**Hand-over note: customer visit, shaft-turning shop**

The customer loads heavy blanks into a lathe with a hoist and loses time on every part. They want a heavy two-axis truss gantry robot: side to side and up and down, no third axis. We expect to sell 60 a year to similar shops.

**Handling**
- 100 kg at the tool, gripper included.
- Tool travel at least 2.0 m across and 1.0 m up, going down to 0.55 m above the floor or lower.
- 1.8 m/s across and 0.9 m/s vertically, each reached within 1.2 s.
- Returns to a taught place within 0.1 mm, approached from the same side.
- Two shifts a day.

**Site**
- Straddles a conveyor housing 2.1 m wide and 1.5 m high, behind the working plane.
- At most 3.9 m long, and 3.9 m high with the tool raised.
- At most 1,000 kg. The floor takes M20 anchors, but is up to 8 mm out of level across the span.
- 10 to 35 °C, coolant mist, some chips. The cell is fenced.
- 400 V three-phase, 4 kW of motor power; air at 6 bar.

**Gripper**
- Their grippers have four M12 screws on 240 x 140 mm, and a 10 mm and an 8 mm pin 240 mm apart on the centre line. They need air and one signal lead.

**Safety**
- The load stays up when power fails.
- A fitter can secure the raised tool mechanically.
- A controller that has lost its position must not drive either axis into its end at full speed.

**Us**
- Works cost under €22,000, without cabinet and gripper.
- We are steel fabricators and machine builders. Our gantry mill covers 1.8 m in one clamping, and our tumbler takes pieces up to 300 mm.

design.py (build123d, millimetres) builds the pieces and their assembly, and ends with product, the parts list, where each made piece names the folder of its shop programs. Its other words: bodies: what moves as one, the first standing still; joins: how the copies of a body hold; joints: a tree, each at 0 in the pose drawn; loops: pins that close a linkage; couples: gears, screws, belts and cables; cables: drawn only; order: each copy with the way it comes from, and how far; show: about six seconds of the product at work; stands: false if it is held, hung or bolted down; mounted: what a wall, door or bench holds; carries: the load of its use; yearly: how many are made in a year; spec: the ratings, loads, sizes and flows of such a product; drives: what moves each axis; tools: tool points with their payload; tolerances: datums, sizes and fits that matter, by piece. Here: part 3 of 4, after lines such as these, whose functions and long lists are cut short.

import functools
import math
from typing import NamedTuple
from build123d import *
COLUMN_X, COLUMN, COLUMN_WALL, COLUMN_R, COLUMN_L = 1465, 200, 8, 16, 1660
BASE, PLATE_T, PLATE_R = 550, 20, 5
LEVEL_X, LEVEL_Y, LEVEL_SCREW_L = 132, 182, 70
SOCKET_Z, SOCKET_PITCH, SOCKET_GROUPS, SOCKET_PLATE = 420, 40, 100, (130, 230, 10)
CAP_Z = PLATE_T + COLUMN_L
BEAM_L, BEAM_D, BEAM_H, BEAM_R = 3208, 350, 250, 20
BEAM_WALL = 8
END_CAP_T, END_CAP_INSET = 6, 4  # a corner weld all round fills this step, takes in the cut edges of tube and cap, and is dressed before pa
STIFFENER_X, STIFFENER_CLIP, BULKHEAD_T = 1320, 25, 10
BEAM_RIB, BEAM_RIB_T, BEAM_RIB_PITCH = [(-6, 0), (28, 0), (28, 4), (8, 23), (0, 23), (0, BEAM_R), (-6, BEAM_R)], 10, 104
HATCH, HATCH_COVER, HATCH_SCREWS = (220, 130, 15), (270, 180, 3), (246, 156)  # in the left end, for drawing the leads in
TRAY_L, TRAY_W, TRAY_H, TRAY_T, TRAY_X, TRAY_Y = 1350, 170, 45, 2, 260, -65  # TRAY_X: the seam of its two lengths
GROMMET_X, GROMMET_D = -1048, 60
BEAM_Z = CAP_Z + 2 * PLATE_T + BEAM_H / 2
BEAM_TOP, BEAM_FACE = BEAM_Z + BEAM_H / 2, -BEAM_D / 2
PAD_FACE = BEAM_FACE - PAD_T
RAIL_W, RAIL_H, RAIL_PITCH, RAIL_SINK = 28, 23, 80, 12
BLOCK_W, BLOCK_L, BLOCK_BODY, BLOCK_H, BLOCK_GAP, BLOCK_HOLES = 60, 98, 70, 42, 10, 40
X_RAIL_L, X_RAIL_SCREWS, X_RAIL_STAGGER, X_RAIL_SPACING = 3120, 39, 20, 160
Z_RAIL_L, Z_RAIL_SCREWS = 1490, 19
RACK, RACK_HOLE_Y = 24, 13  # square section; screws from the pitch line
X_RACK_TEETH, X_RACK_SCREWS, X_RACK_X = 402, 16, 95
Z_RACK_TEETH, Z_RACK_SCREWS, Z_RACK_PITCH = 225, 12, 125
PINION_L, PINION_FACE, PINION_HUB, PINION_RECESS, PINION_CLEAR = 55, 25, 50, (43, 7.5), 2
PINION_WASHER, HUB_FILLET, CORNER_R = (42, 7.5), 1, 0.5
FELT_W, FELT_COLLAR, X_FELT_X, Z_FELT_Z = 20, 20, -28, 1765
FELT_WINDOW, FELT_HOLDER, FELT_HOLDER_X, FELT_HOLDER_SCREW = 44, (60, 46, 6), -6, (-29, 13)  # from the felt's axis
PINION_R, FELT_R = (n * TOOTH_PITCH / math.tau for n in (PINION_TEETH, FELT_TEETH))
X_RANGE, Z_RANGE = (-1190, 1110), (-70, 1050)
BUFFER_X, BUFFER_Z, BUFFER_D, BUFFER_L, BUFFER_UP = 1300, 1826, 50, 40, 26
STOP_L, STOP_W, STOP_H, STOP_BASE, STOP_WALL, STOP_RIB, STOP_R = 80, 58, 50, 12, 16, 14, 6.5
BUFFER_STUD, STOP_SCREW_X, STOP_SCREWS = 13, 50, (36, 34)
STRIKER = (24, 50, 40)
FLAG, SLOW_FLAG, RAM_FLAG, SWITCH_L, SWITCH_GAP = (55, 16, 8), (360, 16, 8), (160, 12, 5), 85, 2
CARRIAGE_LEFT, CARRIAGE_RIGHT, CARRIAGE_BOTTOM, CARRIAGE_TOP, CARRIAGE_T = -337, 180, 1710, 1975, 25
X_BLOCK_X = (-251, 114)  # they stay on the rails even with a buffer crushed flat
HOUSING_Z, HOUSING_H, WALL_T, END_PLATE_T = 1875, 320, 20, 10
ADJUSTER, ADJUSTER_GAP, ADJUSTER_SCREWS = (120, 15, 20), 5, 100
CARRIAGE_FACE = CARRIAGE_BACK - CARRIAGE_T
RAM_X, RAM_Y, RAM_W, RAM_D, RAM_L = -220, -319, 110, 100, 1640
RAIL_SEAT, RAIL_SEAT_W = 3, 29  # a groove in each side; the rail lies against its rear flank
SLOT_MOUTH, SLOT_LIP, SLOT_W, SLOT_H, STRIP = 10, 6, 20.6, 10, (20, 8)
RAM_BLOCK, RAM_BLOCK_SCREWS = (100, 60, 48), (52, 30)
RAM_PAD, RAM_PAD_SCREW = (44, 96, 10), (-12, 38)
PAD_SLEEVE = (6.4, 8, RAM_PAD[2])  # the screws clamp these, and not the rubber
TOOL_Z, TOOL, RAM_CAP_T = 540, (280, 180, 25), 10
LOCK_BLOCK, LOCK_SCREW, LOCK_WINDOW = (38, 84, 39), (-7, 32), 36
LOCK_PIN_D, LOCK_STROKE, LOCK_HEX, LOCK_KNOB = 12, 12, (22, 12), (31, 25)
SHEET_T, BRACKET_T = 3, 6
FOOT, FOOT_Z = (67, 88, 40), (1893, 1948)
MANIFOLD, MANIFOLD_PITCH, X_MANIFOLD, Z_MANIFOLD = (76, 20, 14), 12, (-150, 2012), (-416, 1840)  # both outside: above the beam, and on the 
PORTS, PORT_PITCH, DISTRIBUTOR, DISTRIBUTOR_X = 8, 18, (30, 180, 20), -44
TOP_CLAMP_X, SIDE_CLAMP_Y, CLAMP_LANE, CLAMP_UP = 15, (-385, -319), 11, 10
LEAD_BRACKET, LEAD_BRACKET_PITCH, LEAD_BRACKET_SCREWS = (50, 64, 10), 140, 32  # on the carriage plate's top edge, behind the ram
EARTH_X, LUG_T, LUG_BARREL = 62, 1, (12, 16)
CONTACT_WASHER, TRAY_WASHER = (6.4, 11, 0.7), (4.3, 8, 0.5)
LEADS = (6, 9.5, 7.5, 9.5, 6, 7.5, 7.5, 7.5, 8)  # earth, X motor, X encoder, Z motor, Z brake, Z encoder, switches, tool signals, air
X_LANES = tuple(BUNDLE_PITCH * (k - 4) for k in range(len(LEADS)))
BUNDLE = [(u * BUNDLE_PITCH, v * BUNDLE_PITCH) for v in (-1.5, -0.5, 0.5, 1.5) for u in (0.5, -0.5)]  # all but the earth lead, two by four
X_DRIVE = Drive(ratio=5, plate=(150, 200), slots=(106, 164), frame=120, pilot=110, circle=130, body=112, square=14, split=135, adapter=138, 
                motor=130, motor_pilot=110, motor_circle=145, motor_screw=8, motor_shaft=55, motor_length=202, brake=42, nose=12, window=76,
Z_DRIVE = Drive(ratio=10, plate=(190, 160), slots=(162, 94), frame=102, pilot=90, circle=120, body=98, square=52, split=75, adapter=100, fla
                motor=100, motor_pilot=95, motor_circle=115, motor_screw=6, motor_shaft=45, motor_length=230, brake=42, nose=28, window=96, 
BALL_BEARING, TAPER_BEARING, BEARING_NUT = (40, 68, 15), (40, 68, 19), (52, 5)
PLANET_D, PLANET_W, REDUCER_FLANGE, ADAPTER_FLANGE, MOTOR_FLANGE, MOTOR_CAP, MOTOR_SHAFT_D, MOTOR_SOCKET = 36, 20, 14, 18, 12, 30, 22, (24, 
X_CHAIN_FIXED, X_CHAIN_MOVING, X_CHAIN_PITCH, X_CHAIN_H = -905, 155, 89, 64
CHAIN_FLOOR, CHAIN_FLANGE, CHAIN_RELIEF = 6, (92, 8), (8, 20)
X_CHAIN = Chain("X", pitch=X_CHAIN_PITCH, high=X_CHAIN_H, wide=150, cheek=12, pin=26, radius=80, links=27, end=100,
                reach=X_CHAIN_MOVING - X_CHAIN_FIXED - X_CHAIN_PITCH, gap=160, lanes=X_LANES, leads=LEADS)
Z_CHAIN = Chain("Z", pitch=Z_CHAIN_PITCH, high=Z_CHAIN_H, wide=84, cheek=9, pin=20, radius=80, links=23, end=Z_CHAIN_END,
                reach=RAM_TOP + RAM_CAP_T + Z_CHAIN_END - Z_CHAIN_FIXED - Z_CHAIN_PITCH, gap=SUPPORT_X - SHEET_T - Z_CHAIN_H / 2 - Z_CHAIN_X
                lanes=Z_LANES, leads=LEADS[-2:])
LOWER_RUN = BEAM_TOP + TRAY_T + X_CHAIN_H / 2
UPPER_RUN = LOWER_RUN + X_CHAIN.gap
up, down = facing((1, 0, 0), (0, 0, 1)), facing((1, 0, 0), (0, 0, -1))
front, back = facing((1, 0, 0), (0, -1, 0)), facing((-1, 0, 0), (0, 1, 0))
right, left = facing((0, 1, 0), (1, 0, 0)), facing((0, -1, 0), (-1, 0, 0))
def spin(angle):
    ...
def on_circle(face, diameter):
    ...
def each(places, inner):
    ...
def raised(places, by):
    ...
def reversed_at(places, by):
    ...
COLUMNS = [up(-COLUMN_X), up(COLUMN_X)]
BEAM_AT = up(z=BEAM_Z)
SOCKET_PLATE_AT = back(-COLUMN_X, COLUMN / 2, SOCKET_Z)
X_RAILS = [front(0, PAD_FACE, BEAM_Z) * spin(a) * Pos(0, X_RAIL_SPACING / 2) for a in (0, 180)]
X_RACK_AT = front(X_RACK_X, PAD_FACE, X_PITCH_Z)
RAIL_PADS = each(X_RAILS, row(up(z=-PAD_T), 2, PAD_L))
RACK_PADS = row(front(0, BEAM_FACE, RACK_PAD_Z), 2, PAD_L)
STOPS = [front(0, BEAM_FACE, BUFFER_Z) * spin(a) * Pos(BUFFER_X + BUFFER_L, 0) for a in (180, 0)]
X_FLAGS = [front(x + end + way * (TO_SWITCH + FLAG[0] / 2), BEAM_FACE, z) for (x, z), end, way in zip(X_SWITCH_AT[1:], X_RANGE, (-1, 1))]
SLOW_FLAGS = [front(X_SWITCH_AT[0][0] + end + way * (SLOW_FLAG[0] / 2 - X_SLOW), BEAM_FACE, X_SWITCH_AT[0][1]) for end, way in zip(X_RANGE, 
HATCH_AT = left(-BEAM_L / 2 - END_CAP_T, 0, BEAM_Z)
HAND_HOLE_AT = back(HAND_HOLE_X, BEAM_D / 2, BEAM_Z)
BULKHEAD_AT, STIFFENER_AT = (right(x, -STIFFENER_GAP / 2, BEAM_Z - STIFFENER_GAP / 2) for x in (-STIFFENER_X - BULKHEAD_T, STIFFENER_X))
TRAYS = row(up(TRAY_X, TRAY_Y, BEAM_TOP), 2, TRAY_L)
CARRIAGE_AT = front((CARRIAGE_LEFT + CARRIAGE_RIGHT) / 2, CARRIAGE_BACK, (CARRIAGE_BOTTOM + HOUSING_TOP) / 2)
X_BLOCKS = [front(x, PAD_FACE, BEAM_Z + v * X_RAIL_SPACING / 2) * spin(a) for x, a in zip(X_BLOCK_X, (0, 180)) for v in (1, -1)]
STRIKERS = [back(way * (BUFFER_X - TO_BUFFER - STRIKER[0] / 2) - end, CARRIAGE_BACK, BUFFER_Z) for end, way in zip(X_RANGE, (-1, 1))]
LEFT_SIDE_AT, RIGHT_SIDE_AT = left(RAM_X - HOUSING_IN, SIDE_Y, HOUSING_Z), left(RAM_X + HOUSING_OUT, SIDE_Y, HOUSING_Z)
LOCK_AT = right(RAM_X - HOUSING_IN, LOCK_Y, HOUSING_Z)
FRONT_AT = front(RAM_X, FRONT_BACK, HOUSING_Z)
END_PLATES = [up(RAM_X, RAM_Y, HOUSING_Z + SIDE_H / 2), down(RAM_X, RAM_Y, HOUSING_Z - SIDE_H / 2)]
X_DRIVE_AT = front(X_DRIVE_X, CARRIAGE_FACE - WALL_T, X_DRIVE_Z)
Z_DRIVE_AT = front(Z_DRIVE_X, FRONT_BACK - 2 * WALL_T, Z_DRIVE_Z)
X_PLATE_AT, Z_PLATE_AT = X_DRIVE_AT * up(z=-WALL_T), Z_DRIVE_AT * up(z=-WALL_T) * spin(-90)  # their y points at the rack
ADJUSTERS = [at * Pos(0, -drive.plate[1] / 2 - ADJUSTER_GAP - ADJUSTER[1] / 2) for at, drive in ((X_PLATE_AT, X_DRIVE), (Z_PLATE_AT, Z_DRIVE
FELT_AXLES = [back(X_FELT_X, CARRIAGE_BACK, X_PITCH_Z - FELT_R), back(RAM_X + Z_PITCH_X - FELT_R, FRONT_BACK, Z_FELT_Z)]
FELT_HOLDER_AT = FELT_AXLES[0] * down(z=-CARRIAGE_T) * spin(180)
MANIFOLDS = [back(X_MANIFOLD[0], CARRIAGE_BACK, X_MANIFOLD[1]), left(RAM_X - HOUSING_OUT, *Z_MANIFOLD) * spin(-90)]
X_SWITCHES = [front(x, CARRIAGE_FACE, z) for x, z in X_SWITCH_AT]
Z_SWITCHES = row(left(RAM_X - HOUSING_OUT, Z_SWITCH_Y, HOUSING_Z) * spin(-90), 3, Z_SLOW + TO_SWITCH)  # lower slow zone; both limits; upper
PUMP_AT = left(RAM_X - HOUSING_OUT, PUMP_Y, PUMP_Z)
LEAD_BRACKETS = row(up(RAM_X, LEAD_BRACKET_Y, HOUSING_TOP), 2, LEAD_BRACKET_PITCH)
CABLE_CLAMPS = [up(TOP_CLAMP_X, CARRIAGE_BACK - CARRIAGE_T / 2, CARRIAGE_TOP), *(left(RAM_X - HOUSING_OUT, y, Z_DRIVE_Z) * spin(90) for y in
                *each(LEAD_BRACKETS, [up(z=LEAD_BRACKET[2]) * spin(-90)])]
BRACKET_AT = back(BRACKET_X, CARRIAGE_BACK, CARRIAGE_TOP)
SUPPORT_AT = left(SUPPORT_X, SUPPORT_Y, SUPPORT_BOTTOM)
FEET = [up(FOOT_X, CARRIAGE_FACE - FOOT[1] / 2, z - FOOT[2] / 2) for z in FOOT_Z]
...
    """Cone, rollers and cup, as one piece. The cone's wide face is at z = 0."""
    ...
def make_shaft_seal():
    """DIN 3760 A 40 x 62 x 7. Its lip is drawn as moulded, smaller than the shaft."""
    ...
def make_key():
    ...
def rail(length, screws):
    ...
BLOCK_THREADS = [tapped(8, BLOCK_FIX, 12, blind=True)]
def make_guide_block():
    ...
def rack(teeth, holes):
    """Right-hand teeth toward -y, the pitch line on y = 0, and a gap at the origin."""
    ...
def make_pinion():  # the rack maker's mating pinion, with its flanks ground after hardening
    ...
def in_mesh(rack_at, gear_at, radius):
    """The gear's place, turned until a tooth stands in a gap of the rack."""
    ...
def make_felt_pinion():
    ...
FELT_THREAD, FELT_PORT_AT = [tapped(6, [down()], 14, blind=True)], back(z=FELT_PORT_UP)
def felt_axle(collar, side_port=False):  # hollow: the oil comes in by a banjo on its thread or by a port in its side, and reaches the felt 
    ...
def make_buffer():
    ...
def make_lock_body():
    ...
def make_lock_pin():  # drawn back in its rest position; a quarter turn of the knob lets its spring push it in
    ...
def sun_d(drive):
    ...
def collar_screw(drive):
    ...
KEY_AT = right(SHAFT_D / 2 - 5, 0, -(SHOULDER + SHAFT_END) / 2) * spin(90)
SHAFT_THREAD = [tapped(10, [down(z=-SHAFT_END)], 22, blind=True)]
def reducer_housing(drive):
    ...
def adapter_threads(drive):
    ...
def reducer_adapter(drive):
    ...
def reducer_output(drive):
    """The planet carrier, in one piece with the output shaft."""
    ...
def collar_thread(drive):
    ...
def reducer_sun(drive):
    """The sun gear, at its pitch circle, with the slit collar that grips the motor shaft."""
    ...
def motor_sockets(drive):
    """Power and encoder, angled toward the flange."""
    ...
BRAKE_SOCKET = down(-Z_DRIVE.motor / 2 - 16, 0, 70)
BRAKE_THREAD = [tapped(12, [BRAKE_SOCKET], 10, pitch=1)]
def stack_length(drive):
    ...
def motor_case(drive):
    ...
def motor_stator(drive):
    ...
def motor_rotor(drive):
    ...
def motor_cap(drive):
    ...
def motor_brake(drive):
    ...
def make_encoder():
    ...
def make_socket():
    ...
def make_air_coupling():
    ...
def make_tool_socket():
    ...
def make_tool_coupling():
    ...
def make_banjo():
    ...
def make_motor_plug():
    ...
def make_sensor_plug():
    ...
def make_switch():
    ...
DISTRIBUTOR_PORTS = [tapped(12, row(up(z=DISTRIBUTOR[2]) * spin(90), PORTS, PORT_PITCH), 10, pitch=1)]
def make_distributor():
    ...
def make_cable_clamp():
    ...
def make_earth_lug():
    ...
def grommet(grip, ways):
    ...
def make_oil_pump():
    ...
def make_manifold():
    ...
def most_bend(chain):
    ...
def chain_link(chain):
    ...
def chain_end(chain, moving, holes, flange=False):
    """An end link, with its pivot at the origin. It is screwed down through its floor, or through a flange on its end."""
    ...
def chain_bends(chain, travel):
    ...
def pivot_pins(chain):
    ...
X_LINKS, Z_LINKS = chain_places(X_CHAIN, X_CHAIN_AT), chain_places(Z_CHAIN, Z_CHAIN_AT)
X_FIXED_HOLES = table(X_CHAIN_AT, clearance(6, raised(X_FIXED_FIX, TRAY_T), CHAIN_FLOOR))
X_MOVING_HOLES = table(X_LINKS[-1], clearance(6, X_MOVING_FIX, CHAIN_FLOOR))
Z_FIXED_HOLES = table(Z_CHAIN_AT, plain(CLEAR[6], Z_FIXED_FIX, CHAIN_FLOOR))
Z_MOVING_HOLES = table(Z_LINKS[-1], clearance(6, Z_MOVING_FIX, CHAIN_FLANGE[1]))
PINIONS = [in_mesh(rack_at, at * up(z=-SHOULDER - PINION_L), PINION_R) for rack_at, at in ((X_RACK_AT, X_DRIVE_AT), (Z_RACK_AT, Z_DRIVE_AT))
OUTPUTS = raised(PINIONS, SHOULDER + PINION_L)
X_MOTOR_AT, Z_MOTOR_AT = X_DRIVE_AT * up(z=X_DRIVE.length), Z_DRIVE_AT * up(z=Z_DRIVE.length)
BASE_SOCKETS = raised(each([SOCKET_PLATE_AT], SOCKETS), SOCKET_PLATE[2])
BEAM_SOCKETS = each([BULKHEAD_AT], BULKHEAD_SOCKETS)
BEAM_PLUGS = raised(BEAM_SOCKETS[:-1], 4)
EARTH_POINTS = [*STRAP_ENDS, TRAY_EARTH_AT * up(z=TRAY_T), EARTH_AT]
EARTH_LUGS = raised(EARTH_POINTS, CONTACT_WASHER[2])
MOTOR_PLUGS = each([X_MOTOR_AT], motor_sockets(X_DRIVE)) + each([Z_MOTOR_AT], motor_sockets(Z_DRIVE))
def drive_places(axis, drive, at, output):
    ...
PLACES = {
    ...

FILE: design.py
    "Contact washer": [*EARTH_POINTS, EARTH_STUD_AT, *raised(each([SOCKET_PLATE_AT], SOCKET_PLATE_FIX), SOCKET_PLATE[2])],
    "Earth lug": EARTH_LUGS,
    "Earth stud": raised([EARTH_STUD_AT], 30 - COLUMN_WALL),
    "Earth screw": raised(EARTH_LUGS, LUG_T),
    "Earth nut": each([EARTH_STUD_AT * up(z=CONTACT_WASHER[2])], [up(), up(z=5.2)]),
    "Beam tube": [BEAM_AT],
    "Beam foot": raised(COLUMNS, CAP_Z + PLATE_T),
    "Beam end cap": [right(BEAM_L / 2, 0, BEAM_Z)],
    "Hatch end cap": raised([HATCH_AT], -END_CAP_T),
    "Hatch cover": [HATCH_AT, HAND_HOLE_AT],
    "Hatch screw": raised(each([HATCH_AT, HAND_HOLE_AT], HATCH_FIX), HATCH_COVER[2]),
    "Beam stiffener": [STIFFENER_AT],
    "Bulkhead": [BULKHEAD_AT],
    "Beam rib": [at * spin(a) * front(BEAM_D / 2, v * BEAM_RIB_PITCH + BEAM_RIB_T / 2, BEAM_Z - BEAM_H / 2) for a in (270, 90) for at in COLUMNS for v in (-1, 0, 1)],
    "Rail pad": RAIL_PADS[:2],
    "Lower rail pad": RAIL_PADS[2:],
    "Rack pad": RACK_PADS[:1],
    "Right rack pad": RACK_PADS[1:],
    "Datum pin": raised(DATUM_PINS, -12),
    "X rail": X_RAILS,
    "X rail screw": raised(each(X_RAILS, X_RAIL_FIX), RAIL_H - RAIL_SINK),
    "X rack": [X_RACK_AT],
    "X rack screw": raised(each([X_RACK_AT], X_RACK_FIX), RACK - 7),
    "Rack dowel": raised(each([X_RACK_AT], RACK_DOWELS), -7),
    "Stop bracket": STOPS,
    "Stop screw": raised(each(STOPS, STOP_FIX), STOP_BASE),
    "Stop dowel": raised(each(STOPS, STOP_DOWELS), -BEAM_WALL),
    "Buffer": each(STOPS, [left(0, 0, BUFFER_UP)]),
    "Flag": X_FLAGS,
    "Slow flag": SLOW_FLAGS,
    "Ram flag": Z_FLAGS,
    "Flag screw": raised(each(Z_FLAGS, FLAG_FIX), RAM_FLAG[2]),
    "Feed tray": TRAYS[:1],
    "Tray": TRAYS[1:],
    "Tray washer": raised(each(TRAYS, TRAY_FIX), TRAY_T),
    "Tray screw": raised(each(TRAYS, TRAY_FIX), TRAY_T + TRAY_WASHER[2]),
    "Tray grommet": [GROMMET_AT],
    "Beam grommet": raised(COLUMNS[:1], BEAM_Z - BEAM_H / 2 + BEAM_WALL),
    "Guide block": X_BLOCKS + Z_BLOCKS,
    "X block screw": raised(each(X_BLOCKS, BLOCK_FIX), CARRIAGE_T - 10),
    "Z block screw": raised(each(Z_BLOCKS, BLOCK_FIX), WALL_T + RAIL_SEAT - 8),
    "Fitting plate": raised(Z_BLOCKS[:2], BLOCK_H),
    "Lock block": [LOCK_AT],
    "Lock body": [LOCK_AT],
    "Lock pin": [LOCK_AT],
    "Lock screw": reversed_at(each([LOCK_AT], LOCK_FIX), 9 - WALL_T),
    "Carriage plate": [CARRIAGE_AT],
    "Striker": STRIKERS,
    "Striker screw": raised(each(STRIKERS, STRIKER_FIX), STRIKER[2] - 9),
    "Striker dowel": raised(STRIKERS, -14),
    "Left side plate": [LEFT_SIDE_AT],
    "Right side plate": [RIGHT_SIDE_AT],
    "Front plate": [FRONT_AT],
    "Housing dowel": raised(REAR_DOWELS + FRONT_DOWELS, -14),
    "Rear screw": raised(REAR_FIX, CARRIAGE_T - 9),
    "Front screw": raised(FRONT_FIX, WALL_T - 9),
    "Top end plate": END_PLATES[:1],
    "Bottom end plate": END_PLATES[1:],
    "End plate screw": raised(END_PLATE_FIX, END_PLATE_T),
    "X reducer plate": [X_PLATE_AT],
    "Z reducer plate": [Z_PLATE_AT],
    "Slot washer": raised(X_PLATE_FIX + Z_PLATE_FIX, WALL_T - SLOT_SINK),
    "Slot screw": raised(X_PLATE_FIX + Z_PLATE_FIX, WALL_T - SLOT_SINK + 1.6),
    "Adjuster bar": ADJUSTERS,
    "Adjuster screw": raised(each(ADJUSTERS, ADJUSTER_FIX), ADJUSTER[2] - 7),
    "Mesh screw": each(ADJUSTERS, [front(0, ADJUSTER[1] / 2 + ADJUSTER_GAP - 25, ADJUSTER[2] / 2)]),
    "Mesh nut": each(ADJUSTERS, [front(0, -ADJUSTER[1] / 2, ADJUSTER[2] / 2)]),
    **drive_places("X", X_DRIVE, X_DRIVE_AT, OUTPUTS[0]),
    **drive_places("Z", Z_DRIVE, Z_DRIVE_AT, OUTPUTS[1]),
    "X motor brake": raised([X_MOTOR_AT], 26 + stack_length(X_DRIVE)),
    "Z motor brake": raised([Z_MOTOR_AT], 26 + stack_length(Z_DRIVE)),
    "Reducer screw": reversed_at(on_circle(X_DRIVE_AT, X_DRIVE.circle) + on_circle(Z_DRIVE_AT, Z_DRIVE.circle), 9 - WALL_T),
    "Reducer nut": raised(on_circle(X_DRIVE_AT, X_DRIVE.circle) + on_circle(Z_DRIVE_AT, Z_DRIVE.circle), REDUCER_FLANGE),
    "Collar screw": [X_DRIVE_AT * collar_screw(X_DRIVE), Z_DRIVE_AT * collar_screw(Z_DRIVE)],
    "Key": each(OUTPUTS, [KEY_AT]),
    "Pinion": PINIONS,
    "Pinion washer": reversed_at(PINIONS, PINION_RECESS[1]),
    "Pinion screw": reversed_at(PINIONS, PINION_RECESS[1] - PINION_WASHER[1]),
    "Motor plug": MOTOR_PLUGS[::2],
    "Encoder plug": MOTOR_PLUGS[1::2],
    "Brake plug": [Z_MOTOR_AT * BRAKE_SOCKET],
    "Long felt axle": raised(FELT_AXLES[:1], -CARRIAGE_T),
    "Felt holder": [FELT_HOLDER_AT],
    "Felt holder screw": raised(each([FELT_HOLDER_AT], FELT_HOLDER_FIX), FELT_HOLDER[2]),
    "Banjo": raised([FELT_HOLDER_AT], FELT_HOLDER[2]),
    "Felt axle": FELT_AXLES[1:],
    "Felt axle screw": raised(FELT_FIX, FELT_GRIP),
    "Felt pinion": [in_mesh(rack_at, at * up(z=FELT_COLLAR + FELT_W + 0.2), FELT_R) for rack_at, at in zip((X_RACK_AT, Z_RACK_AT), FELT_AXLES)],
    "Manifold": MANIFOLDS,
    "Manifold screw": raised(each(MANIFOLDS, MANIFOLD_FIX), MANIFOLD[2] - 6),
    "Oil pump": [PUMP_AT],
    "Pump screw": raised(each([PUMP_AT], PUMP_FIX), 4),
    "Switch": raised(X_SWITCHES, CARRIAGE_FACE - BEAM_FACE + FLAG[2] + SWITCH_GAP) + raised(Z_SWITCHES, RAM_FLAG[2] + SWITCH_GAP - BLOCK_H - WALL_T),
    "Switch nut": X_SWITCHES + Z_SWITCHES,
    "Lead bracket": LEAD_BRACKETS,
    "Lead bracket screw": raised(each(LEAD_BRACKETS, LEAD_BRACKET_FIX), LEAD_BRACKET[2]),
    "Cable clamp": CABLE_CLAMPS,
    "Cable clamp screw": raised(each(CABLE_CLAMPS, CABLE_CLAMP_FIX), 2 * CLAMP_UP - 8),
    "Distributor": [DISTRIBUTOR_AT],
    "Distributor screw": raised(each([DISTRIBUTOR_AT], DISTRIBUTOR_FIX), DISTRIBUTOR[2] - 9),
    "Distributor nut": reversed_at(each([DISTRIBUTOR_AT], DISTRIBUTOR_FIX), -SHEET_T),
    "Sensor plug": each([DISTRIBUTOR_AT], DISTRIBUTOR_PORTS[0].places),
    "Chain bracket": [BRACKET_AT],
    "Bracket screw": raised(each([BRACKET_AT], BRACKET_FIX), BRACKET_T),
    "Support foot": FEET,
    "Foot screw": raised(FOOT_FIX, FOOT[1] - 14),
    "Chain support": [SUPPORT_AT],
    "Support screw": raised(SUPPORT_FIX, SHEET_T),
    "Ram": [RAM_AT],
    "Rail nut strip": raised(Z_RAILS, -SLOT_LIP - STRIP[1]),
    "Z rail": Z_RAILS,
    "Z rail screw": raised(each(Z_RAILS, Z_RAIL_FIX), RAIL_H - RAIL_SINK),
    "Z rack": [Z_RACK_AT],
    "Z rack screw": raised(each([Z_RACK_AT], Z_RACK_FIX), RACK - 7),
    "Z rack dowel": raised(each([Z_RACK_AT], Z_RACK_DOWELS), -11),
    "Ram block": RAM_BLOCKS,
    "Ram block screw": raised(each(RAM_BLOCKS, RAM_BLOCK_FIX), RAM_BLOCK[2] - 10),
    "Ram pad": RAM_PADS,
    "Pad sleeve": each(RAM_PADS, RAM_PAD_FIX),
    "Pad screw": raised(each(RAM_PADS, RAM_PAD_FIX), RAM_PAD[2]),
    "Ram dowel": raised(RAM_DOWELS, -11),
    "Ram cap": [RAM_CAP_AT],
    "Ram cap screw": raised(RAM_CAP_FIX, RAM_CAP_T),
    "Tool plate": [TOOL_AT],
    "Tool plate screw": raised(TOOL_FIX, TOOL[2] - 10),
    "X chain fixed end": [X_CHAIN_AT],
    "X chain link": [X_CHAIN_AT, *X_LINKS[:-1]],
    "X chain moving end": X_LINKS[-1:],
    "X chain pin": each([X_CHAIN_AT, *X_LINKS], pivot_pins(X_CHAIN)),
    "X anchor screw": raised(X_FIXED_FIX, TRAY_T + CHAIN_FLOOR),
    "X chain screw": raised(X_MOVING_FIX, CHAIN_FLOOR),
    "X chain nut": reversed_at(X_MOVING_FIX, -BRACKET_T),
    "Z chain fixed end": [Z_CHAIN_AT],
    "Z chain link": [Z_CHAIN_AT, *Z_LINKS[:-1]],
    "Z chain moving end": Z_LINKS[-1:],
    "Z chain pin": each([Z_CHAIN_AT, *Z_LINKS], pivot_pins(Z_CHAIN)),
    "Z anchor screw": raised(Z_FIXED_FIX, SHEET_T),
    "Z anchor nut": reversed_at(Z_FIXED_FIX, -CHAIN_FLOOR),
    "Z chain screw": raised(Z_MOVING_FIX, CHAIN_FLANGE[1]),
}


def placed(name, piece):
    return [place * piece for place in PLACES[name]]


if __name__ == "__main__":
    assembly = Compound(children=[
        *placed("Base plate", make_base_plate()),  # Base plate
        *placed("Cable column", make_cable_column()),  # Cable column
        *placed("Column", make_column()),  # Column
        *placed("Foot gusset", make_foot_gusset()),  # Foot gusset
        *placed("Cap rib", make_cap_rib()),  # Cap rib
        *placed("Cap plate", make_cap_plate()),  # Cap plate
        *placed("Socket plate", make_socket_plate()),  # Socket plate
        *placed("Beam tube", make_beam_tube()),  # Beam tube
        *placed("Beam foot", make_beam_foot()),  # Beam foot
        *placed("Beam end cap", make_beam_end_cap()),  # Beam end cap
        *placed("Hatch end cap", make_hatch_end_cap()),  # Hatch end cap
        *placed("Hatch cover", make_hatch_cover()),  # Hatch cover
        *placed("Beam stiffener", make_beam_stiffener()),  # Beam stiffener
        *placed("Bulkhead", make_bulkhead()),  # Bulkhead
        *placed("Beam rib", make_beam_rib()),  # Beam rib
        *placed("Rail pad", make_rail_pad()),  # Rail pad
        *placed("Lower rail pad", make_lower_rail_pad()),  # Lower rail pad
        *placed("Rack pad", make_rack_pad()),  # Rack pad
        *placed("Right rack pad", make_right_rack_pad()),  # Right rack pad
        *placed("Stop bracket", make_stop_bracket()),  # Stop bracket
        *placed("Flag", make_flag()),  # Flag
        *placed("Slow flag", make_slow_flag()),  # Slow flag
        *placed("Ram flag", make_ram_flag()),  # Ram flag
        *placed("Feed tray", make_feed_tray()),  # Feed tray
        *placed("Tray", make_tray()),  # Tray
        *placed("Carriage plate", make_carriage_plate()),  # Carriage plate
        *placed("Striker", make_striker()),  # Striker
        *placed("Left side plate", make_left_side_plate()),  # Left side plate
        *placed("Right side plate", make_right_side_plate()),  # Right side plate
        *placed("Fitting plate", make_fitting_plate()),  # Fitting plate
        *placed("Lock block", make_lock_block()),  # Lock block
        *placed("Felt holder", make_felt_holder()),  # Felt holder

        *placed("Lead bracket", make_lead_bracket()),  # Lead bracket
        *placed("Front plate", make_front_plate()),  # Front plate
        *placed("Top end plate", make_top_end_plate()),  # Top end plate
        *placed("Bottom end plate", make_bottom_end_plate()),  # Bottom end plate
        *placed("X reducer plate", make_x_reducer_plate()),  # X reducer plate
        *placed("Z reducer plate", make_z_reducer_plate()),  # Z reducer plate
        *placed("Adjuster bar", make_adjuster_bar()),  # Adjuster bar
        *placed("Pinion washer", make_pinion_washer()),  # Pinion washer
        *placed("Chain bracket", make_chain_bracket()),  # Chain bracket
        *placed("Support foot", make_support_foot()),  # Support foot
        *placed("Chain support", make_chain_support()),  # Chain support
        *placed("Ram", make_ram()),  # Ram
        *placed("Rail nut strip", make_rail_nut_strip()),  # Rail nut strip
        *placed("Ram block", make_ram_block()),  # Ram block
        *placed("Ram pad", make_ram_pad()),  # Ram pad
        *placed("Ram cap", make_ram_cap()),  # Ram cap
        *placed("Tool plate", make_tool_plate()),  # Tool plate
        *placed("Guide block", make_guide_block()),  # Guide block
        *placed("Buffer", make_buffer()),  # Buffer
        *placed("Lock body", make_lock_body()),  # Lock body
        *placed("Lock pin", make_lock_pin()),  # Lock pin
        *placed("Pinion", make_pinion()),  # Pinion
        *placed("Felt axle", felt_axle(FELT_COLLAR, side_port=True)),  # Felt axle
        *placed("Long felt axle", felt_axle(FELT_COLLAR + CARRIAGE_T)),  # Long felt axle
        *placed("Banjo", make_banjo()),  # Banjo
        *placed("Felt pinion", make_felt_pinion()),  # Felt pinion
        *placed("Key", make_key()),  # Key
        *placed("Power socket", make_socket()),  # Power socket
        *placed("Signal socket", make_socket()),  # Signal socket
        *placed("Power outlet", make_socket()),  # Power outlet
        *placed("Signal outlet", make_socket()),  # Signal outlet
        *placed("Earth lug", make_earth_lug()),  # Earth lug
        *placed("Air coupling", make_air_coupling()),  # Air coupling
        *placed("Tool socket", make_tool_socket()),  # Tool socket
        *placed("Tool coupling", make_tool_coupling()),  # Tool coupling
        *placed("Tray grommet", grommet(TRAY_T + BEAM_WALL, [((0, 0), GROMMET_D - 4)])),  # Tray grommet
        *placed("Beam grommet", grommet(BEAM_WALL, zip(BUNDLE, LEADS[1:]))),  # Beam grommet
        *placed("Power plug", make_motor_plug()),  # Power plug
        *placed("Signal plug", make_motor_plug()),  # Signal plug
        *placed("Brake plug", make_sensor_plug()),  # Brake plug
        *placed("Motor plug", make_motor_plug()),  # Motor plug
        *placed("Encoder plug", make_motor_plug()),  # Encoder plug
        *placed("Sensor plug", make_sensor_plug()),  # Sensor plug
        *placed("Switch", make_switch()),  # Switch
        *placed("Distributor", make_distributor()),  # Distributor
        *placed("Cable clamp", make_cable_clamp()),  # Cable clamp
        *placed("Oil pump", make_oil_pump()),  # Oil pump
        *placed("Manifold", make_manifold()),  # Manifold
        *placed("X rail", rail(X_RAIL_L, X_RAIL_FIX)),  # X rail
        *placed("Z rail", rail(Z_RAIL_L, Z_RAIL_FIX)),  # Z rail
        *placed("X rack", rack(X_RACK_TEETH, [counterbored(6, X_RACK_FIX, RACK, 7), reamed(6, raised(RACK_DOWELS, RACK), RACK)])),  # X rack
        *placed("Z rack", rack(Z_RACK_TEETH, [counterbored(6, Z_RACK_FIX, RACK, 7), reamed(6, raised(Z_RACK_DOWELS, RACK), RACK)])),  # Z rack
        *placed("X reducer housing", reducer_housing(X_DRIVE)),  # X reducer housing
        *placed("X reducer adapter", reducer_adapter(X_DRIVE)),  # X reducer adapter
        *placed("X reducer output", reducer_output(X_DRIVE)),  # X reducer output
        *placed("X reducer sun", reducer_sun(X_DRIVE)),  # X reducer sun
        *placed("X motor case", motor_case(X_DRIVE)),  # X motor case
        *placed("X motor stator", motor_stator(X_DRIVE)),  # X motor stator
        *placed("X motor rotor", motor_rotor(X_DRIVE)),  # X motor rotor
        *placed("X motor cap", motor_cap(X_DRIVE)),  # X motor cap
        *placed("X reducer planet", ring(14.1, PLANET_D - 0.2, PLANET_W)),  # X reducer planet
        *placed("X reducer seal", make_shaft_seal()),  # X reducer seal
        *placed("X reducer output bearing", ball_bearing(*BALL_BEARING)),  # X reducer output bearing
        *placed("X reducer input bearing", ball_bearing(35, 62, 14)),  # X reducer input bearing
        *placed("X motor bearing", ball_bearing(25, 52, 15)),  # X motor bearing
        *placed("X motor encoder", make_encoder()),  # X motor encoder
        *placed("X motor brake", motor_brake(X_DRIVE)),  # X motor brake
        *placed("Z reducer housing", reducer_housing(Z_DRIVE)),  # Z reducer housing
        *placed("Z reducer adapter", reducer_adapter(Z_DRIVE)),  # Z reducer adapter
        *placed("Z reducer output", reducer_output(Z_DRIVE)),  # Z reducer output
        *placed("Z reducer sun", reducer_sun(Z_DRIVE)),  # Z reducer sun
        *placed("Z motor case", motor_case(Z_DRIVE)),  # Z motor case
        *placed("Z motor stator", motor_stator(Z_DRIVE)),  # Z motor stator
        *placed("Z motor rotor", motor_rotor(Z_DRIVE)),  # Z motor rotor
        *placed("Z motor cap", motor_cap(Z_DRIVE)),  # Z motor cap
        *placed("Z reducer planet", ring(14.1, PLANET_D - 0.2, PLANET_W)),  # Z reducer planet
        *placed("Z reducer seal", make_shaft_seal()),  # Z reducer seal
        *placed("Z reducer output bearing", taper_bearing(*TAPER_BEARING)),  # Z reducer output bearing
        *placed("Z reducer input bearing", ball_bearing(35, 62, 14)),  # Z reducer input bearing
        *placed("Z motor bearing", ball_bearing(25, 52, 15)),  # Z motor bearing
        *placed("Z motor encoder", make_encoder()),  # Z motor encoder
        *placed("Z motor brake", motor_brake(Z_DRIVE)),  # Z motor brake
        *placed("X chain fixed end", chain_end(X_CHAIN, False, X_FIXED_HOLES)),  # X chain fixed end
        *placed("X chain link", chain_link(X_CHAIN)),  # X chain link
        *placed("X chain moving end", chain_end(X_CHAIN, True, X_MOVING_HOLES)),  # X chain moving end
        *placed("X chain pin", pin(X_CHAIN.pin, X_CHAIN.cheek)),  # X chain pin
        *placed("Z chain fixed end", chain_end(Z_CHAIN, False, Z_FIXED_HOLES)),  # Z chain fixed end
        *placed("Z chain link", chain_link(Z_CHAIN)),  # Z chain link
        *placed("Z chain moving end", chain_end(Z_CHAIN, True, Z_MOVING_HOLES, flange=True)),  # Z chain moving end
        *placed("Z chain pin", pin(Z_CHAIN.pin, Z_CHAIN.cheek)),  # Z chain pin
        *placed("Levelling screw", hex_bolt(20, LEVEL_SCREW_L)),  # Levelling screw
        *placed("Levelling nut", nut(20, 18)),  # Levelling nut
        *placed("Clamp bolt", hex_bolt(16, 50)),  # Clamp bolt
        *placed("Earth stud", set_screw(6, 30)),  # Earth stud
        *placed("Contact washer", ring(*CONTACT_WASHER)),  # Contact washer
        *placed("Tray washer", ring(*TRAY_WASHER)),  # Tray washer
        *placed("Earth nut", nut(6, 5.2)),  # Earth nut
        *placed("Clamp washer", ring(17, 30, 3)),  # Clamp washer
        *placed("Slot washer", ring(8.4, 16, 1.6)),  # Slot washer
        *placed("Pad sleeve", ring(*PAD_SLEEVE)),  # Pad sleeve
        *placed("Mesh screw", set_screw(8, 25)),  # Mesh screw
        *placed("Mesh nut", nut(8, 4)),  # Mesh nut
        *placed("Reducer nut", lock_nut(8, 6.8, 9.2)),  # Reducer nut
        *placed("Switch nut", nut(12, 6)),  # Switch nut
        *placed("X chain nut", lock_nut(6, 5.2, 7)),  # X chain nut
        *placed("Z anchor nut", lock_nut(6, 5.2, 7)),  # Z anchor nut
        *placed("Distributor nut", lock_nut(4, 3.2, 5)),  # Distributor nut
        *placed("Datum pin", pin(6, 20)),  # Datum pin
        *placed("Stop dowel", pin(8, 20)),  # Stop dowel
        *placed("Striker dowel", pin(8, 28)),  # Striker dowel
        *placed("Z rack dowel", pin(6, 28)),  # Z rack dowel
        *placed("Rack dowel", pin(6, 28)),  # Rack dowel
        *placed("Housing dowel", pin(8, 28)),  # Housing dowel
        *placed("Ram dowel", pin(6, 20)),  # Ram dowel
        *placed("Socket plate screw", cap_screw(6, 16)),  # Socket plate screw
        *placed("Earth screw", cap_screw(6, 12)),  # Earth screw
        *placed("Felt axle screw", cap_screw(6, 25)),  # Felt axle screw
        *placed("X rail screw", cap_screw(8, 30)),  # X rail screw
        *placed("X rack screw", cap_screw(6, 35)),  # X rack screw
        *placed("Stop screw", cap_screw(8, 20)),  # Stop screw
        *placed("X block screw", cap_screw(8, 25)),  # X block screw
        *placed("Z block screw", cap_screw(8, 25)),  # Z block screw
        *placed("Lock screw", cap_screw(8, 25)),  # Lock screw
        *placed("Felt holder screw", cap_screw(5, 16)),  # Felt holder screw
        *placed("Striker screw", cap_screw(8, 45)),  # Striker screw
        *placed("Rear screw", cap_screw(8, 30)),  # Rear screw
        *placed("Front screw", cap_screw(8, 25)),  # Front screw
        *placed("Slot screw", cap_screw(8, 30)),  # Slot screw
        *placed("Adjuster screw", cap_screw(6, 25)),  # Adjuster screw
        *placed("Reducer screw", cap_screw(8, 35)),  # Reducer screw
        *placed("Collar screw", cap_screw(6, 20)),  # Collar screw
        *placed("X motor screw", cap_screw(8, 25)),  # X motor screw
        *placed("Z motor screw", cap_screw(6, 25)),  # Z motor screw
        *placed("Manifold screw", cap_screw(4, 16)),  # Manifold screw
        *placed("Pump screw", cap_screw(5, 12)),  # Pump screw
        *placed("Lead bracket screw", cap_screw(6, 20)),  # Lead bracket screw
        *placed("Cable clamp screw", cap_screw(4, 20)),  # Cable clamp screw
        *placed("Distributor screw", cap_screw(4, 20)),  # Distributor screw
        *placed("Bracket screw", cap_screw(6, 20)),  # Bracket screw
        *placed("Foot screw", cap_screw(8, 90)),  # Foot screw
        *placed("Support screw", cap_screw(6, 16)),  # Support screw
        *placed("Z rail screw", cap_screw(8, 25)),  # Z rail screw
        *placed("Z rack screw", cap_screw(6, 30)),  # Z rack screw
        *placed("Ram block screw", cap_screw(8, 50)),  # Ram block screw
        *placed("Tool plate screw", cap_screw(8, 35)),  # Tool plate screw
        *placed("X anchor screw", cap_screw(6, 16)),  # X anchor screw
        *placed("X chain screw", cap_screw(6, 20)),  # X chain screw
        *placed("Z chain screw", cap_screw(6, 16)),  # Z chain screw
        *placed("Flag screw", sunk_screw(4, 12)),  # Flag screw
        *placed("End plate screw", sunk_screw(6, 20)),  # End plate screw
        *placed("Pinion screw", sunk_screw(10, 25)),  # Pinion screw
        *placed("Ram cap screw", sunk_screw(8, 30)),  # Ram cap screw
        *placed("Tray screw", button_screw(4, 10)),  # Tray screw
        *placed("Hatch screw", button_screw(6, 10)),  # Hatch screw
        *placed("Pad screw", button_screw(6, 20)),  # Pad screw
        *placed("Z anchor screw", button_screw(6, 16)),  # Z anchor screw
    ])

# ------------------------------------------------------------------ list of pieces

STEEL, ALUMINIUM = "mild steel S235", "aluminium 6061-T6"
YELLOW, GREY, BLACK = "#f7a928 paint", "#d0d1ce paint", "#1d1e20 paint"


def threads(lines, male=False):
    return [{"male": male, "d": line.d, "pitch": line.pitch, "from": list(at.position), "to": list((at * up(z=-line.depth)).position)}
            for line in lines if line.kind == "tap" for at in line.places]


def stud(m, top, length, pitch=None):
    return threads([tapped(m, [up(z=top)], length, pitch=pitch)], male=True)


def made(material, finish, *names):
    return {name: {"folder": name.lower().replace(" ", "_"), "material": material, "finish": finish, "threads": threads(HOLES.get(name, []))} for name in names}


def bought(what, material, finish, grams, screwed=()):
    return {"bought": what, "material": material, "finish": finish, "grams": grams, "threads": list(screwed)}


def drive_pieces(axis, drive, reducer, motor, grams):
    sockets = threads([tapped(23, raised(motor_sockets(drive), 10), 10, pitch=1)], male=True) + threads(BRAKE_THREAD if drive is Z_DRIVE else [])
    parts = {
        "reducer housing": bought(reducer, "steel", "#2b2c2e paint", grams["housing"]),
        "reducer adapter": bought(reducer, "aluminium", "aluminium", grams["adapter"], threads(adapter_threads(drive))),
        "reducer output": bought(reducer, "steel", "steel", grams["output"], threads(SHAFT_THREAD)),
        "reducer sun": bought(reducer, "steel", "steel", grams["sun"], threads(collar_thread(drive))),
        "reducer planet": bought(reducer, "steel", "steel", 130),
        "reducer seal": bought(reducer, "rubber NBR", "black rubber", 20),
        "reducer output bearing": bought(reducer, "steel", "steel", 280 if drive.tapered else 190),
        "reducer input bearing": bought(reducer, "steel", "steel", 155),
        "motor case": bought(motor, "aluminium", BLACK, grams["case"], sockets),
        "motor stator": bought(motor, "steel", "copper", grams["stator"]),
        "motor rotor": bought(motor, "steel", "steel", grams["rotor"]),
        "motor bearing": bought(motor, "steel", "steel", 130),
        "motor encoder": bought(motor, "PBT-GF30", "green plastic", 60),
        "motor cap": bought(motor, "aluminium", "aluminium", grams["cap"])}
    return {f"{axis} {name}": part for name, part in parts.items()}


def chain_pieces(axis, what, link, pivot):
    return {f"{axis} chain pin": bought(what, "acetal (POM)", "#e3d867 plastic", pivot),
            f"{axis} chain link": bought(what, "PA6-GF30", "#26272b plastic", link),
            f"{axis} chain moving end": bought(what, "PA6-GF30", "#26272b plastic", link),
            f"{axis} chain fixed end": bought(what, "PA6-GF30", "#26272b plastic", link)}


STANDARD = {
    "ISO4017 M20x70": ["Levelling screw"], "ISO4032 M20": ["Levelling nut"], "ISO4017 M16x50": ["Clamp bolt"], "ISO7089 M16": ["Clamp washer"],
    "ISO7089 M8": ["Slot washer"], "ISO4026 M8x25": ["Mesh screw"], "ISO4035 M8": ["Mesh nut"], "ISO4035 M12x1": ["Switch nut"],
    "ISO10511 M4": ["Distributor nut"], "ISO7040 M6": ["X chain nut", "Z anchor nut"], "ISO7040 M8": ["Reducer nut"],
    "ISO2338 6x20": ["Datum pin", "Ram dowel"], "ISO2338 6x28": ["Rack dowel", "Z rack dowel"], "ISO2338 8x20": ["Stop dowel"], "ISO2338 8x28": ["Housing dowel", "Striker dowel"],
    "ISO4762 M4x16": ["Manifold screw"], "ISO4762 M4x20": ["Cable clamp screw", "Distributor screw"], "ISO4762 M5x12": ["Pump screw"], "ISO4762 M5x16": ["Felt holder screw"],
    "ISO4762 M6x16": ["Socket plate screw", "Support screw", "X anchor screw", "Z chain screw"], "ISO4762 M6x20": ["Collar screw", "Bracket screw", "Lead bracket screw", "X chain screw"],
    "ISO4762 M6x25": ["Adjuster screw", "Z motor screw", "Felt axle screw"], "ISO4762 M6x30": ["Z rack screw"], "ISO4762 M6x35": ["X rack screw"],
    "ISO4762 M8x20": ["Stop screw"], "ISO4762 M8x25": ["X block screw", "Z block screw", "Lock screw", "Front screw", "X motor screw", "Z rail screw"],
    "ISO4762 M8x30": ["X rail screw", "Rear screw", "Slot screw"], "ISO4762 M8x35": ["Reducer screw", "Tool plate screw"],
    "ISO4762 M8x45": ["Striker screw"], "ISO4762 M8x50": ["Ram block screw"], "ISO4762 M8x90": ["Foot screw"],
    "ISO10642 M4x12": ["Flag screw"], "ISO10642 M6x20": ["End plate screw"], "ISO10642 M8x30": ["Ram cap screw"], "ISO10642 M10x25": ["Pinion screw"],
    "ISO7380 M4x10": ["Tray screw"], "ISO7380 M6x10": ["Hatch screw"], "ISO7380 M6x16": ["Z anchor screw"], "ISO7380 M6x20": ["Pad screw"],
}
EARTHING = {"Earth stud": "ISO4026 M6x30", "Earth nut": "ISO4032 M6", "Earth screw": "ISO4762 M6x12"}  # plated, on spots masked from paint and anodising
FELT_UNIT = "felt lubricating pinion, module 2, 18 teeth, left hand, on its axle"
LOCK_UNIT = "indexing plunger M20 x 1.5 with rest position, hardened pin 12, stroke 12"
OUTLET_THREADS = stud(20, 0, 10, 1.5) + stud(23, 14, 10, 1)

PIECES = {
    **made(STEEL, YELLOW, "Base plate", "Cable column", "Column", "Foot gusset", "Cap rib", "Cap plate", "Socket plate",
           "Beam tube", "Beam foot", "Beam end cap", "Hatch end cap", "Hatch cover", "Beam stiffener", "Bulkhead", "Beam rib",
           "Rail pad", "Lower rail pad", "Rack pad", "Right rack pad", "Flag", "Slow flag"),
    **made("steel DC01", GREY, "Tray", "Feed tray"),
    **made(STEEL, GREY, "Chain bracket", "Chain support", "Ram flag"),
    **made(STEEL, "blackened steel", "Fitting plate", "Rail nut strip"),
    **made(STEEL, "zinc steel", "Stop bracket", "Striker", "Top end plate", "Bottom end plate", "Adjuster bar", "Ram cap", "Lock block", "Felt holder", "Lead bracket"),
    **made(ALUMINIUM, "aluminium", "Carriage plate", "Left side plate", "Right side plate", "Front plate", "X reducer plate", "Z reducer plate",
           "Support foot", "Ram block", "Tool plate"),
    **made("aluminium 6063-T6", "aluminium", "Ram"),
    **made("steel C45", "blackened steel", "Pinion washer"),
    **made("rubber NBR", "black rubber", "Ram pad"),
    **{name: {"bought": size, "finish": "steel" if size.startswith("ISO2338") else "blackened steel"} for size, names in STANDARD.items() for name in names},
    **{name: {"bought": size, "finish": "zinc steel"} for name, size in EARTHING.items()},
    "Earth lug": bought("angled ring terminal M6 for 6 mm2", "copper", "nickel", 5),
    "Contact washer": bought("serrated contact washer DIN 6798 A 6.4", "steel", "zinc steel", 0.4),  # their teeth bite through paint and oxide; drawn flat
    "Tray washer": bought("serrated contact washer DIN 6798 A 4.3", "steel", "zinc steel", 0.15),
    "Pad sleeve": bought("spacer sleeve 6.4 x 8 x 10", "steel", "zinc steel", 1.5),
    "X rail": bought("profile guide rail size 30, hardened and ground, 3120 long", "steel", "steel", 13200),
    "Z rail": bought("profile guide rail size 30, hardened and ground, 1490 long", "steel", "steel", 6300),
    "Guide block": bought("linear guide block size 30, four ball circuits, preloaded, with wipers", "steel", "steel", 760, threads(BLOCK_THREADS)),
    "X rack": bought("helical rack module 2, 24 x 24 x 2680, hardened and ground, drilled to order", "steel C45", "blackened steel", 10760),  # two lengths of 1340, butted, drawn as one
    "Z rack": bought("helical rack module 2, 24 x 24 x 1500, hardened and ground", "steel C45", "blackened steel", 6000),
    "Pinion": bought("helical pinion module 2, 30 teeth, left hand, bore 32 with keyway, case-hardened and ground, quality 6", "case-hardening steel 16MnCr5", "steel", 690),
    "Lock body": bought(LOCK_UNIT, "steel", "blackened steel", 95, stud(20, LOCK_BLOCK[2] - 1, LOCK_BLOCK[2] - 1, 1.5)),
    "Lock pin": bought(LOCK_UNIT, "steel", "blackened steel", 60),
    "Buffer": bought("polyurethane buffer 50 x 40 with M10 stud, cut to 13", "TPU", "#c3bd22 plastic", 110, stud(10, 0, BUFFER_STUD)),
    "Key": bought("parallel key DIN 6885 A 10 x 8 x 40", "steel C45", "steel", 24),
    "Felt pinion": bought(FELT_UNIT, "felt", "#b9a988 plastic", 10),
    "Felt axle": bought(FELT_UNIT, "steel", "steel", 65, threads(FELT_THREAD)),
    "Long felt axle": bought(FELT_UNIT, "steel", "steel", 110, threads(FELT_THREAD)),
    "Banjo": bought("banjo fitting with hollow screw M6, push-in for 4 mm tube", "brass", "nickel", 18, stud(6, 0, 16)),
    **drive_pieces("X", X_DRIVE, "planetary reducer 5:1, frame 115, 250 N m", X_MOTOR := "servo motor 400 V 1500 W, 4.8 N m, 3000 rpm, with absolute encoder and 24 V spring-applied brake 20 N m",
                   dict(housing=7400, adapter=2700, output=2200, sun=800, case=1730, stator=3100, rotor=2430, cap=380)),
    **drive_pieces("Z", Z_DRIVE, "planetary reducer 10:1, frame 100, taper roller output, 180 N m rated, 280 N m peak",
                   Z_MOTOR := "servo motor 400 V 2500 W, 8 N m, 3000 rpm, with absolute encoder and 24 V brake 15 N m",
                   dict(housing=3300, adapter=950, output=1380, sun=550, case=1100, stator=3200, rotor=2300, cap=250)),
    "X motor brake": bought(X_MOTOR, "steel", "blackened steel", 2200),
    "Z motor brake": bought(Z_MOTOR, "steel", "blackened steel", 1200),
    **chain_pieces("X", "drag chain 50 x 126, radius 80, with bushed end links and strain relief", 190, 9),
    **chain_pieces("Z", "drag chain 36 x 66, radius 80, with bushed end links and strain relief", 65, 3),
    "Power socket": bought("keyed panel socket M23, 6 poles, 630 V 30 A", "brass", "nickel", 45, stud(20, 0, 10, 1.5)),
    "Signal socket": bought("keyed panel socket M23, 12 poles, 160 V 7 A, each with its own coding", "brass", "nickel", 45, stud(20, 0, 10, 1.5)),
    "Power outlet": bought("keyed panel socket M23, 6 female contacts, 630 V 30 A", "brass", "nickel", 45, OUTLET_THREADS),
    "Signal outlet": bought("keyed panel socket M23, 12 female contacts, 160 V 7 A, each with its own coding", "brass", "nickel", 45, OUTLET_THREADS),
    "Air coupling": bought("bulkhead push-in air coupling for 8 mm hose", "brass", "nickel", 45, stud(20, 0, 10, 1.5)),
    "Tool socket": bought("keyed panel socket M23, angled and turnable, 12 poles, 160 V 7 A", "zinc", "nickel", 80, stud(20, 0, 10, 1.5)),
    "Tool coupling": bought("bulkhead push-in air coupling for 8 mm hose, swivel elbow", "brass", "nickel", 60, stud(20, 0, 10, 1.5)),
    **{name: bought(f"keyed cable plug M23, {rating}", "zinc", "nickel", 110, threads([tapped(23, [down()], 10.5, pitch=1)]))
       for names, rating in ((("Motor plug", "Power plug"), "6 poles, 630 V 30 A"), (("Encoder plug", "Signal plug"), "12 poles, 160 V 7 A")) for name in names},
    "Sensor plug": bought("keyed cable plug M12, screened", "zinc", "nickel", 25, stud(12, 0, 8, 1)),
    "Brake plug": bought("keyed cable plug M12, 2 poles, 63 V 4 A", "zinc", "nickel", 25, stud(12, 0, 8, 1)),
    "Switch": bought("inductive proximity sensor M12, 24 V PNP, 4 mm, with lead", "brass", "nickel", 45, stud(12, SWITCH_L - 6, SWITCH_L - 7, 1)),
    "Distributor": bought("sensor distributor box 24 V, seven M12 ports and trunk socket", "PBT-GF30", "black plastic", 160, threads(DISTRIBUTOR_PORTS)),
    "Cable clamp": bought("triple cable clamp 9.5, 6 and 7.5", "PA6", "black plastic", 14),
    "Tray grommet": bought("open grommet 60 for a wall of 10", "rubber NBR", "black rubber", 12),
    "Beam grommet": bought("multi-cable grommet 60 for a wall of 8, with strain relief for eight leads", "rubber NBR", "black rubber", 35),
    "Oil pump": bought("electric lubricator 24 V 5 W with 80 ml reservoir, two outlets", "PA6-GF30", "#3a3d42 plastic", 450),
    "Manifold": bought("oil metering manifold, five outlets", "brass", "brass", 110),
}

# ------------------------------------------------------------------ bodies and joints


def some(name, *numbers):
    return [f"{name}-{k}" for k in numbers]


def every(*names):
    return [f"{name}-{k + 1}" for name in names for k in range(len(PLACES[name]))]


def unit(prefix):
    return every(*(name for name in PLACES if name.startswith(prefix) and not name.endswith(("screw", "plate"))))


def hinge(name, on, at, **more):
    return {"name": name, "type": "hinge", "on": on, "moves": name, "at": list(at.position), "axis": [0, -1, 0], **more}


def link_name(chain, k):
    return f"{chain.name} link {k + 1}"


BODIES = {"frame": [], "carriage": [], "ram": [
    *every("Ram", "Rail nut strip", "Z rail", "Z rail screw", "Z rack", "Z rack screw", "Z rack dowel", "Ram block", "Ram block screw", "Ram pad", "Pad sleeve", "Pad screw",
           "Ram dowel", "Ram cap", "Ram cap screw", "Tool plate", "Tool plate screw", "Z chain moving end", "Z chain screw"),
    *every("Ram flag", "Flag screw", "Tool socket", "Tool coupling"), *every("Z chain pin")[-2:]], "lock pin": ["Lock pin-1"]}
JOINTS = [
    {"name": "X", "type": "slide", "on": "frame", "moves": "carriage", "at": [sum(X_BLOCK_X) / 2, PAD_FACE - RAIL_H, BEAM_Z], "axis": [1, 0, 0], "range": X_RANGE},
    {"name": "Z", "type": "slide", "on": "carriage", "moves": "ram", "at": [RAM_X, RAM_Y, HOUSING_Z], "axis": [0, 0, 1], "range": Z_RANGE},
    {"name": "ram lock", "type": "slide", "on": "carriage", "moves": "lock pin", "at": list(LOCK_AT.position), "axis": [1, 0, 0], "range": [0, LOCK_STROKE],
     "holds_by": ["Lock body-1", "Lock pin-1"]}]
COUPLES, LOOPS = [], []

# The gears inside the bought reducers are drawn at their pitch circles
for n, (axis, drive) in enumerate((("X", X_DRIVE), ("Z", Z_DRIVE)), 1):
    BODIES[f"{axis} pinion"] = [f"{axis} reducer output-1", f"Key-{n}", f"Pinion-{n}", f"Pinion washer-{n}", f"Pinion screw-{n}"]
    BODIES[f"{axis} rotor"] = [f"{axis} motor rotor-1", f"{axis} reducer sun-1", f"Collar screw-{n}"]
    BODIES[f"{axis} felt"] = [f"Felt pinion-{n}"]
    JOINTS += [hinge(f"{axis} pinion", "carriage", OUTPUTS[n - 1]), hinge(f"{axis} rotor", "carriage", PLACES[f"{axis} motor rotor"][0]),
               hinge(f"{axis} felt", "carriage", PLACES["Felt pinion"][n - 1])]
    COUPLES += [{"follows": f"{axis} pinion", "drive": axis, "ratio": math.degrees(1 / PINION_R), "between": [f"Pinion-{n}", f"{axis} rack-1"]},
                {"follows": f"{axis} felt", "drive": axis, "ratio": math.degrees(1 / FELT_R), "between": [f"Felt pinion-{n}", f"{axis} rack-1"]},
                {"follows": f"{axis} rotor", "drive": f"{axis} pinion", "ratio": drive.ratio, "between": [f"{axis} reducer sun-1", f"{axis} reducer output-1"], "unit": True}]
    for k, at in enumerate(PLACES[f"{axis} reducer planet"], 1):
        BODIES[f"{axis} planet {k}"] = [f"{axis} reducer planet-{k}"]
        JOINTS.append(hinge(f"{axis} planet {k}", f"{axis} pinion", at))
        COUPLES.append({"follows": f"{axis} planet {k}", "drive": f"{axis} pinion", "ratio": -2 - sun_d(drive) / PLANET_D,
                        "between": [f"{axis} reducer planet-{k}", f"{axis} reducer output-1"], "unit": True})

for chain, links, start, finish in ((X_CHAIN, X_LINKS, "frame", "carriage"), (Z_CHAIN, Z_LINKS, "carriage", "ram")):
    for k, bend in enumerate(chain_bends(chain, 0)):
        BODIES[link_name(chain, k)] = [f"{chain.name} chain link-{k + 2}", *some(f"{chain.name} chain pin", 2 * k + 3, 2 * k + 4)]
        JOINTS.append(hinge(link_name(chain, k), link_name(chain, k - 1) if k else start, links[k], range=[-bend, most_bend(chain) - bend], limp=True))
    LOOPS.append({"between": [link_name(chain, chain.links - 1), finish], "at": list(links[-1].position), "axis": [0, -1, 0]})

TURNING = {copy for copies in BODIES.values() for copy in copies}
BODIES["carriage"] = [
    *every("Carriage plate", "Guide block", "X block screw", "Z block screw", "Striker", "Striker screw", "Left side plate", "Right side plate", "Front plate",
           "Housing dowel", "Rear screw", "Front screw", "Top end plate", "Bottom end plate", "End plate screw", "X reducer plate", "Z reducer plate",
           "Slot washer", "Slot screw", "Adjuster bar", "Adjuster screw", "Mesh screw", "Mesh nut", "Reducer screw", "Reducer nut", "X motor screw", "Z motor screw",
           "Motor plug", "Encoder plug", "Felt axle", "Felt axle screw", "Manifold", "Manifold screw", "Oil pump", "Pump screw", "Switch", "Switch nut", "Cable clamp", "Cable clamp screw",
           "Distributor", "Distributor screw", "Sensor plug", "Chain bracket", "Bracket screw", "Support foot", "Foot screw", "Chain support", "Support screw",
           "Datum pin", "Striker dowel", "Fitting plate", "Lock block", "Lock body", "Lock screw", "Brake plug", "Long felt axle", "Felt holder", "Felt holder screw", "Banjo",
           "Lead bracket", "Lead bracket screw", "Distributor nut", "X chain moving end", "X chain screw", "X chain nut", "Z chain fixed end", "Z anchor screw", "Z anchor nut"),
    *(copy for prefix in ("X reducer", "Z reducer", "X motor", "Z motor") for copy in unit(prefix) if copy not in TURNING),
    "Contact washer-4", "Earth lug-4", "Earth screw-4", *every("X chain pin")[-2:], "Z chain link-1", *some("Z chain pin", 1, 2)]

TUBES = ["Cable column-1", "Column-1"]
WELDS = [  # MAG fillet welds; the pads are stitched, 40 in every 160 along both edges, which bows the beam by under 1 mm; the beads are not drawn
    *([tube, f"{plate}-{n + 1}"] for n, tube in enumerate(TUBES) for plate in ("Base plate", "Cap plate")),
    *([f"{web}-{k + 1}", other] for web, plate in (("Foot gusset", "Base plate"), ("Cap rib", "Cap plate")) for k in range(8) for other in (TUBES[k // 4], f"{plate}-{k // 4 + 1}")),
    *([other, copy] for k, copy in enumerate(every("Beam rib")) for other in (f"Beam foot-{k // 3 % 2 + 1}", "Beam tube-1")),
    *([copy, "Beam tube-1"] for copy in every("Beam foot", "Beam end cap", "Hatch end cap", "Beam stiffener", "Bulkhead",
                                              "Rail pad", "Lower rail pad", "Rack pad", "Right rack pad", "Flag", "Slow flag"))]
JOINS = [
    *([*pair, "weld"] for pair in WELDS),
    *([copy, "Carriage plate-1", "press"] for copy in every("Datum pin", "Striker dowel")),
    *([copy, "Beam tube-1", "press"] for copy in every("Stop dowel")),
    *([copy, "Right rack pad-1" if at.position.X > 0 else "Rack pad-1", "press"] for copy, at in zip(every("Rack dowel"), PLACES["Rack dowel"])),
    *([copy, ("Left side plate-1", "Right side plate-1")[k // 2 % 2], "press"] for k, copy in enumerate(every("Housing dowel"))),
    *([copy, "Ram-1", "press"] for copy in every("Ram dowel", "Z rack dowel")),
    ["Beam grommet-1", "Beam tube-1", "snap"],
    *([f"{axis} reducer sun-1", f"{axis} motor rotor-1", "clamp"] for axis in "XZ")]

# ------------------------------------------------------------------ cables, air and oil


def laid(body, d, *points):
    """A lead along straight runs between the points, with bends of a little over three diameters' radius."""
    points = [Vector(p) for p in points]
    ways = [(b - a).normalized() for a, b in zip(points, points[1:])]
    marks = [(points[0], ways[0])]
    for corner, before, after in zip(points[1:], ways, ways[1:]):
        tangent = 3.3 * d * math.tan(math.radians(before.get_angle(after)) / 2)
        marks += [(corner - before * tangent, before), (corner + after * tangent, after)]
    return [[body, [round(v, 2) for v in point], [round(v, 4) for v in way]] for point, way in [*marks, (points[-1], ways[-1])]]


def tip(place, z):
    return (place * up(z=z)).position


def lug_end(place):
    return tip(place * Pos(LUG_BARREL[0], 0), LUG_BARREL[1])


def through_chain(chain, links, lane):
    return [[link_name(chain, k), list((at * up(chain.pitch / 2, 0, -lane)).position), list(at.x_axis.direction)] for k, at in enumerate(links[:-1])]


def column_lead(k):
    """The fixed part of the k-th lead: from the socket plate up the column, through the grommet that bears its weight, to the bulkhead."""
    (u, v), start, end = BUNDLE[k - 1], tip(BASE_SOCKETS[k - 1], -10), tip(BEAM_SOCKETS[k - 1], -10)
    x = u - COLUMN_X
    return laid("frame", LEADS[k], start, (start.X, v, start.Z), (x, v, CAP_Z - 100), (x, v, end.Z), (50 - COLUMN_X, v, end.Z), (end.X - 20, end.Y, end.Z), end)


def along_x_chain(k, feed, onward, turn=None):
    """Past the moving end, the lead turns off at x = turn, or else abreast of the first point onward."""
    y = TRAY_Y + X_LANES[k]
    return [*laid("frame", LEADS[k], *feed, (GROMMET_X + 80, y, LOWER_RUN), (X_CHAIN_FIXED, y, LOWER_RUN)),
            *through_chain(X_CHAIN, X_LINKS, X_LANES[k]),
            *laid("carriage", LEADS[k], (X_CHAIN_MOVING - X_CHAIN.pitch / 2, y, UPPER_RUN), (onward[0][0] if turn is None else turn, y, UPPER_RUN), *onward)]


def trunk(k, *onward, turn=None):
    """The flexing part of the k-th lead: from its plug on the bulkhead up into the tray, through the X chain, and onward on the carriage."""
    (u, v), start = BUNDLE[k - 1], tip(BEAM_PLUGS[k - 1], 54) if k <= len(BEAM_PLUGS) else tip(BEAM_SOCKETS[-1], 14)
    feed = [start, (85 - STIFFENER_X, start.Y, start.Z), (GROMMET_X - 70, TRAY_Y + v, start.Z), (GROMMET_X + u, TRAY_Y + v, start.Z),
            (GROMMET_X + u, TRAY_Y + v, LOWER_RUN - u), (GROMMET_X + 48, TRAY_Y + v, LOWER_RUN - u)]
    return along_x_chain(k, feed, onward, turn)
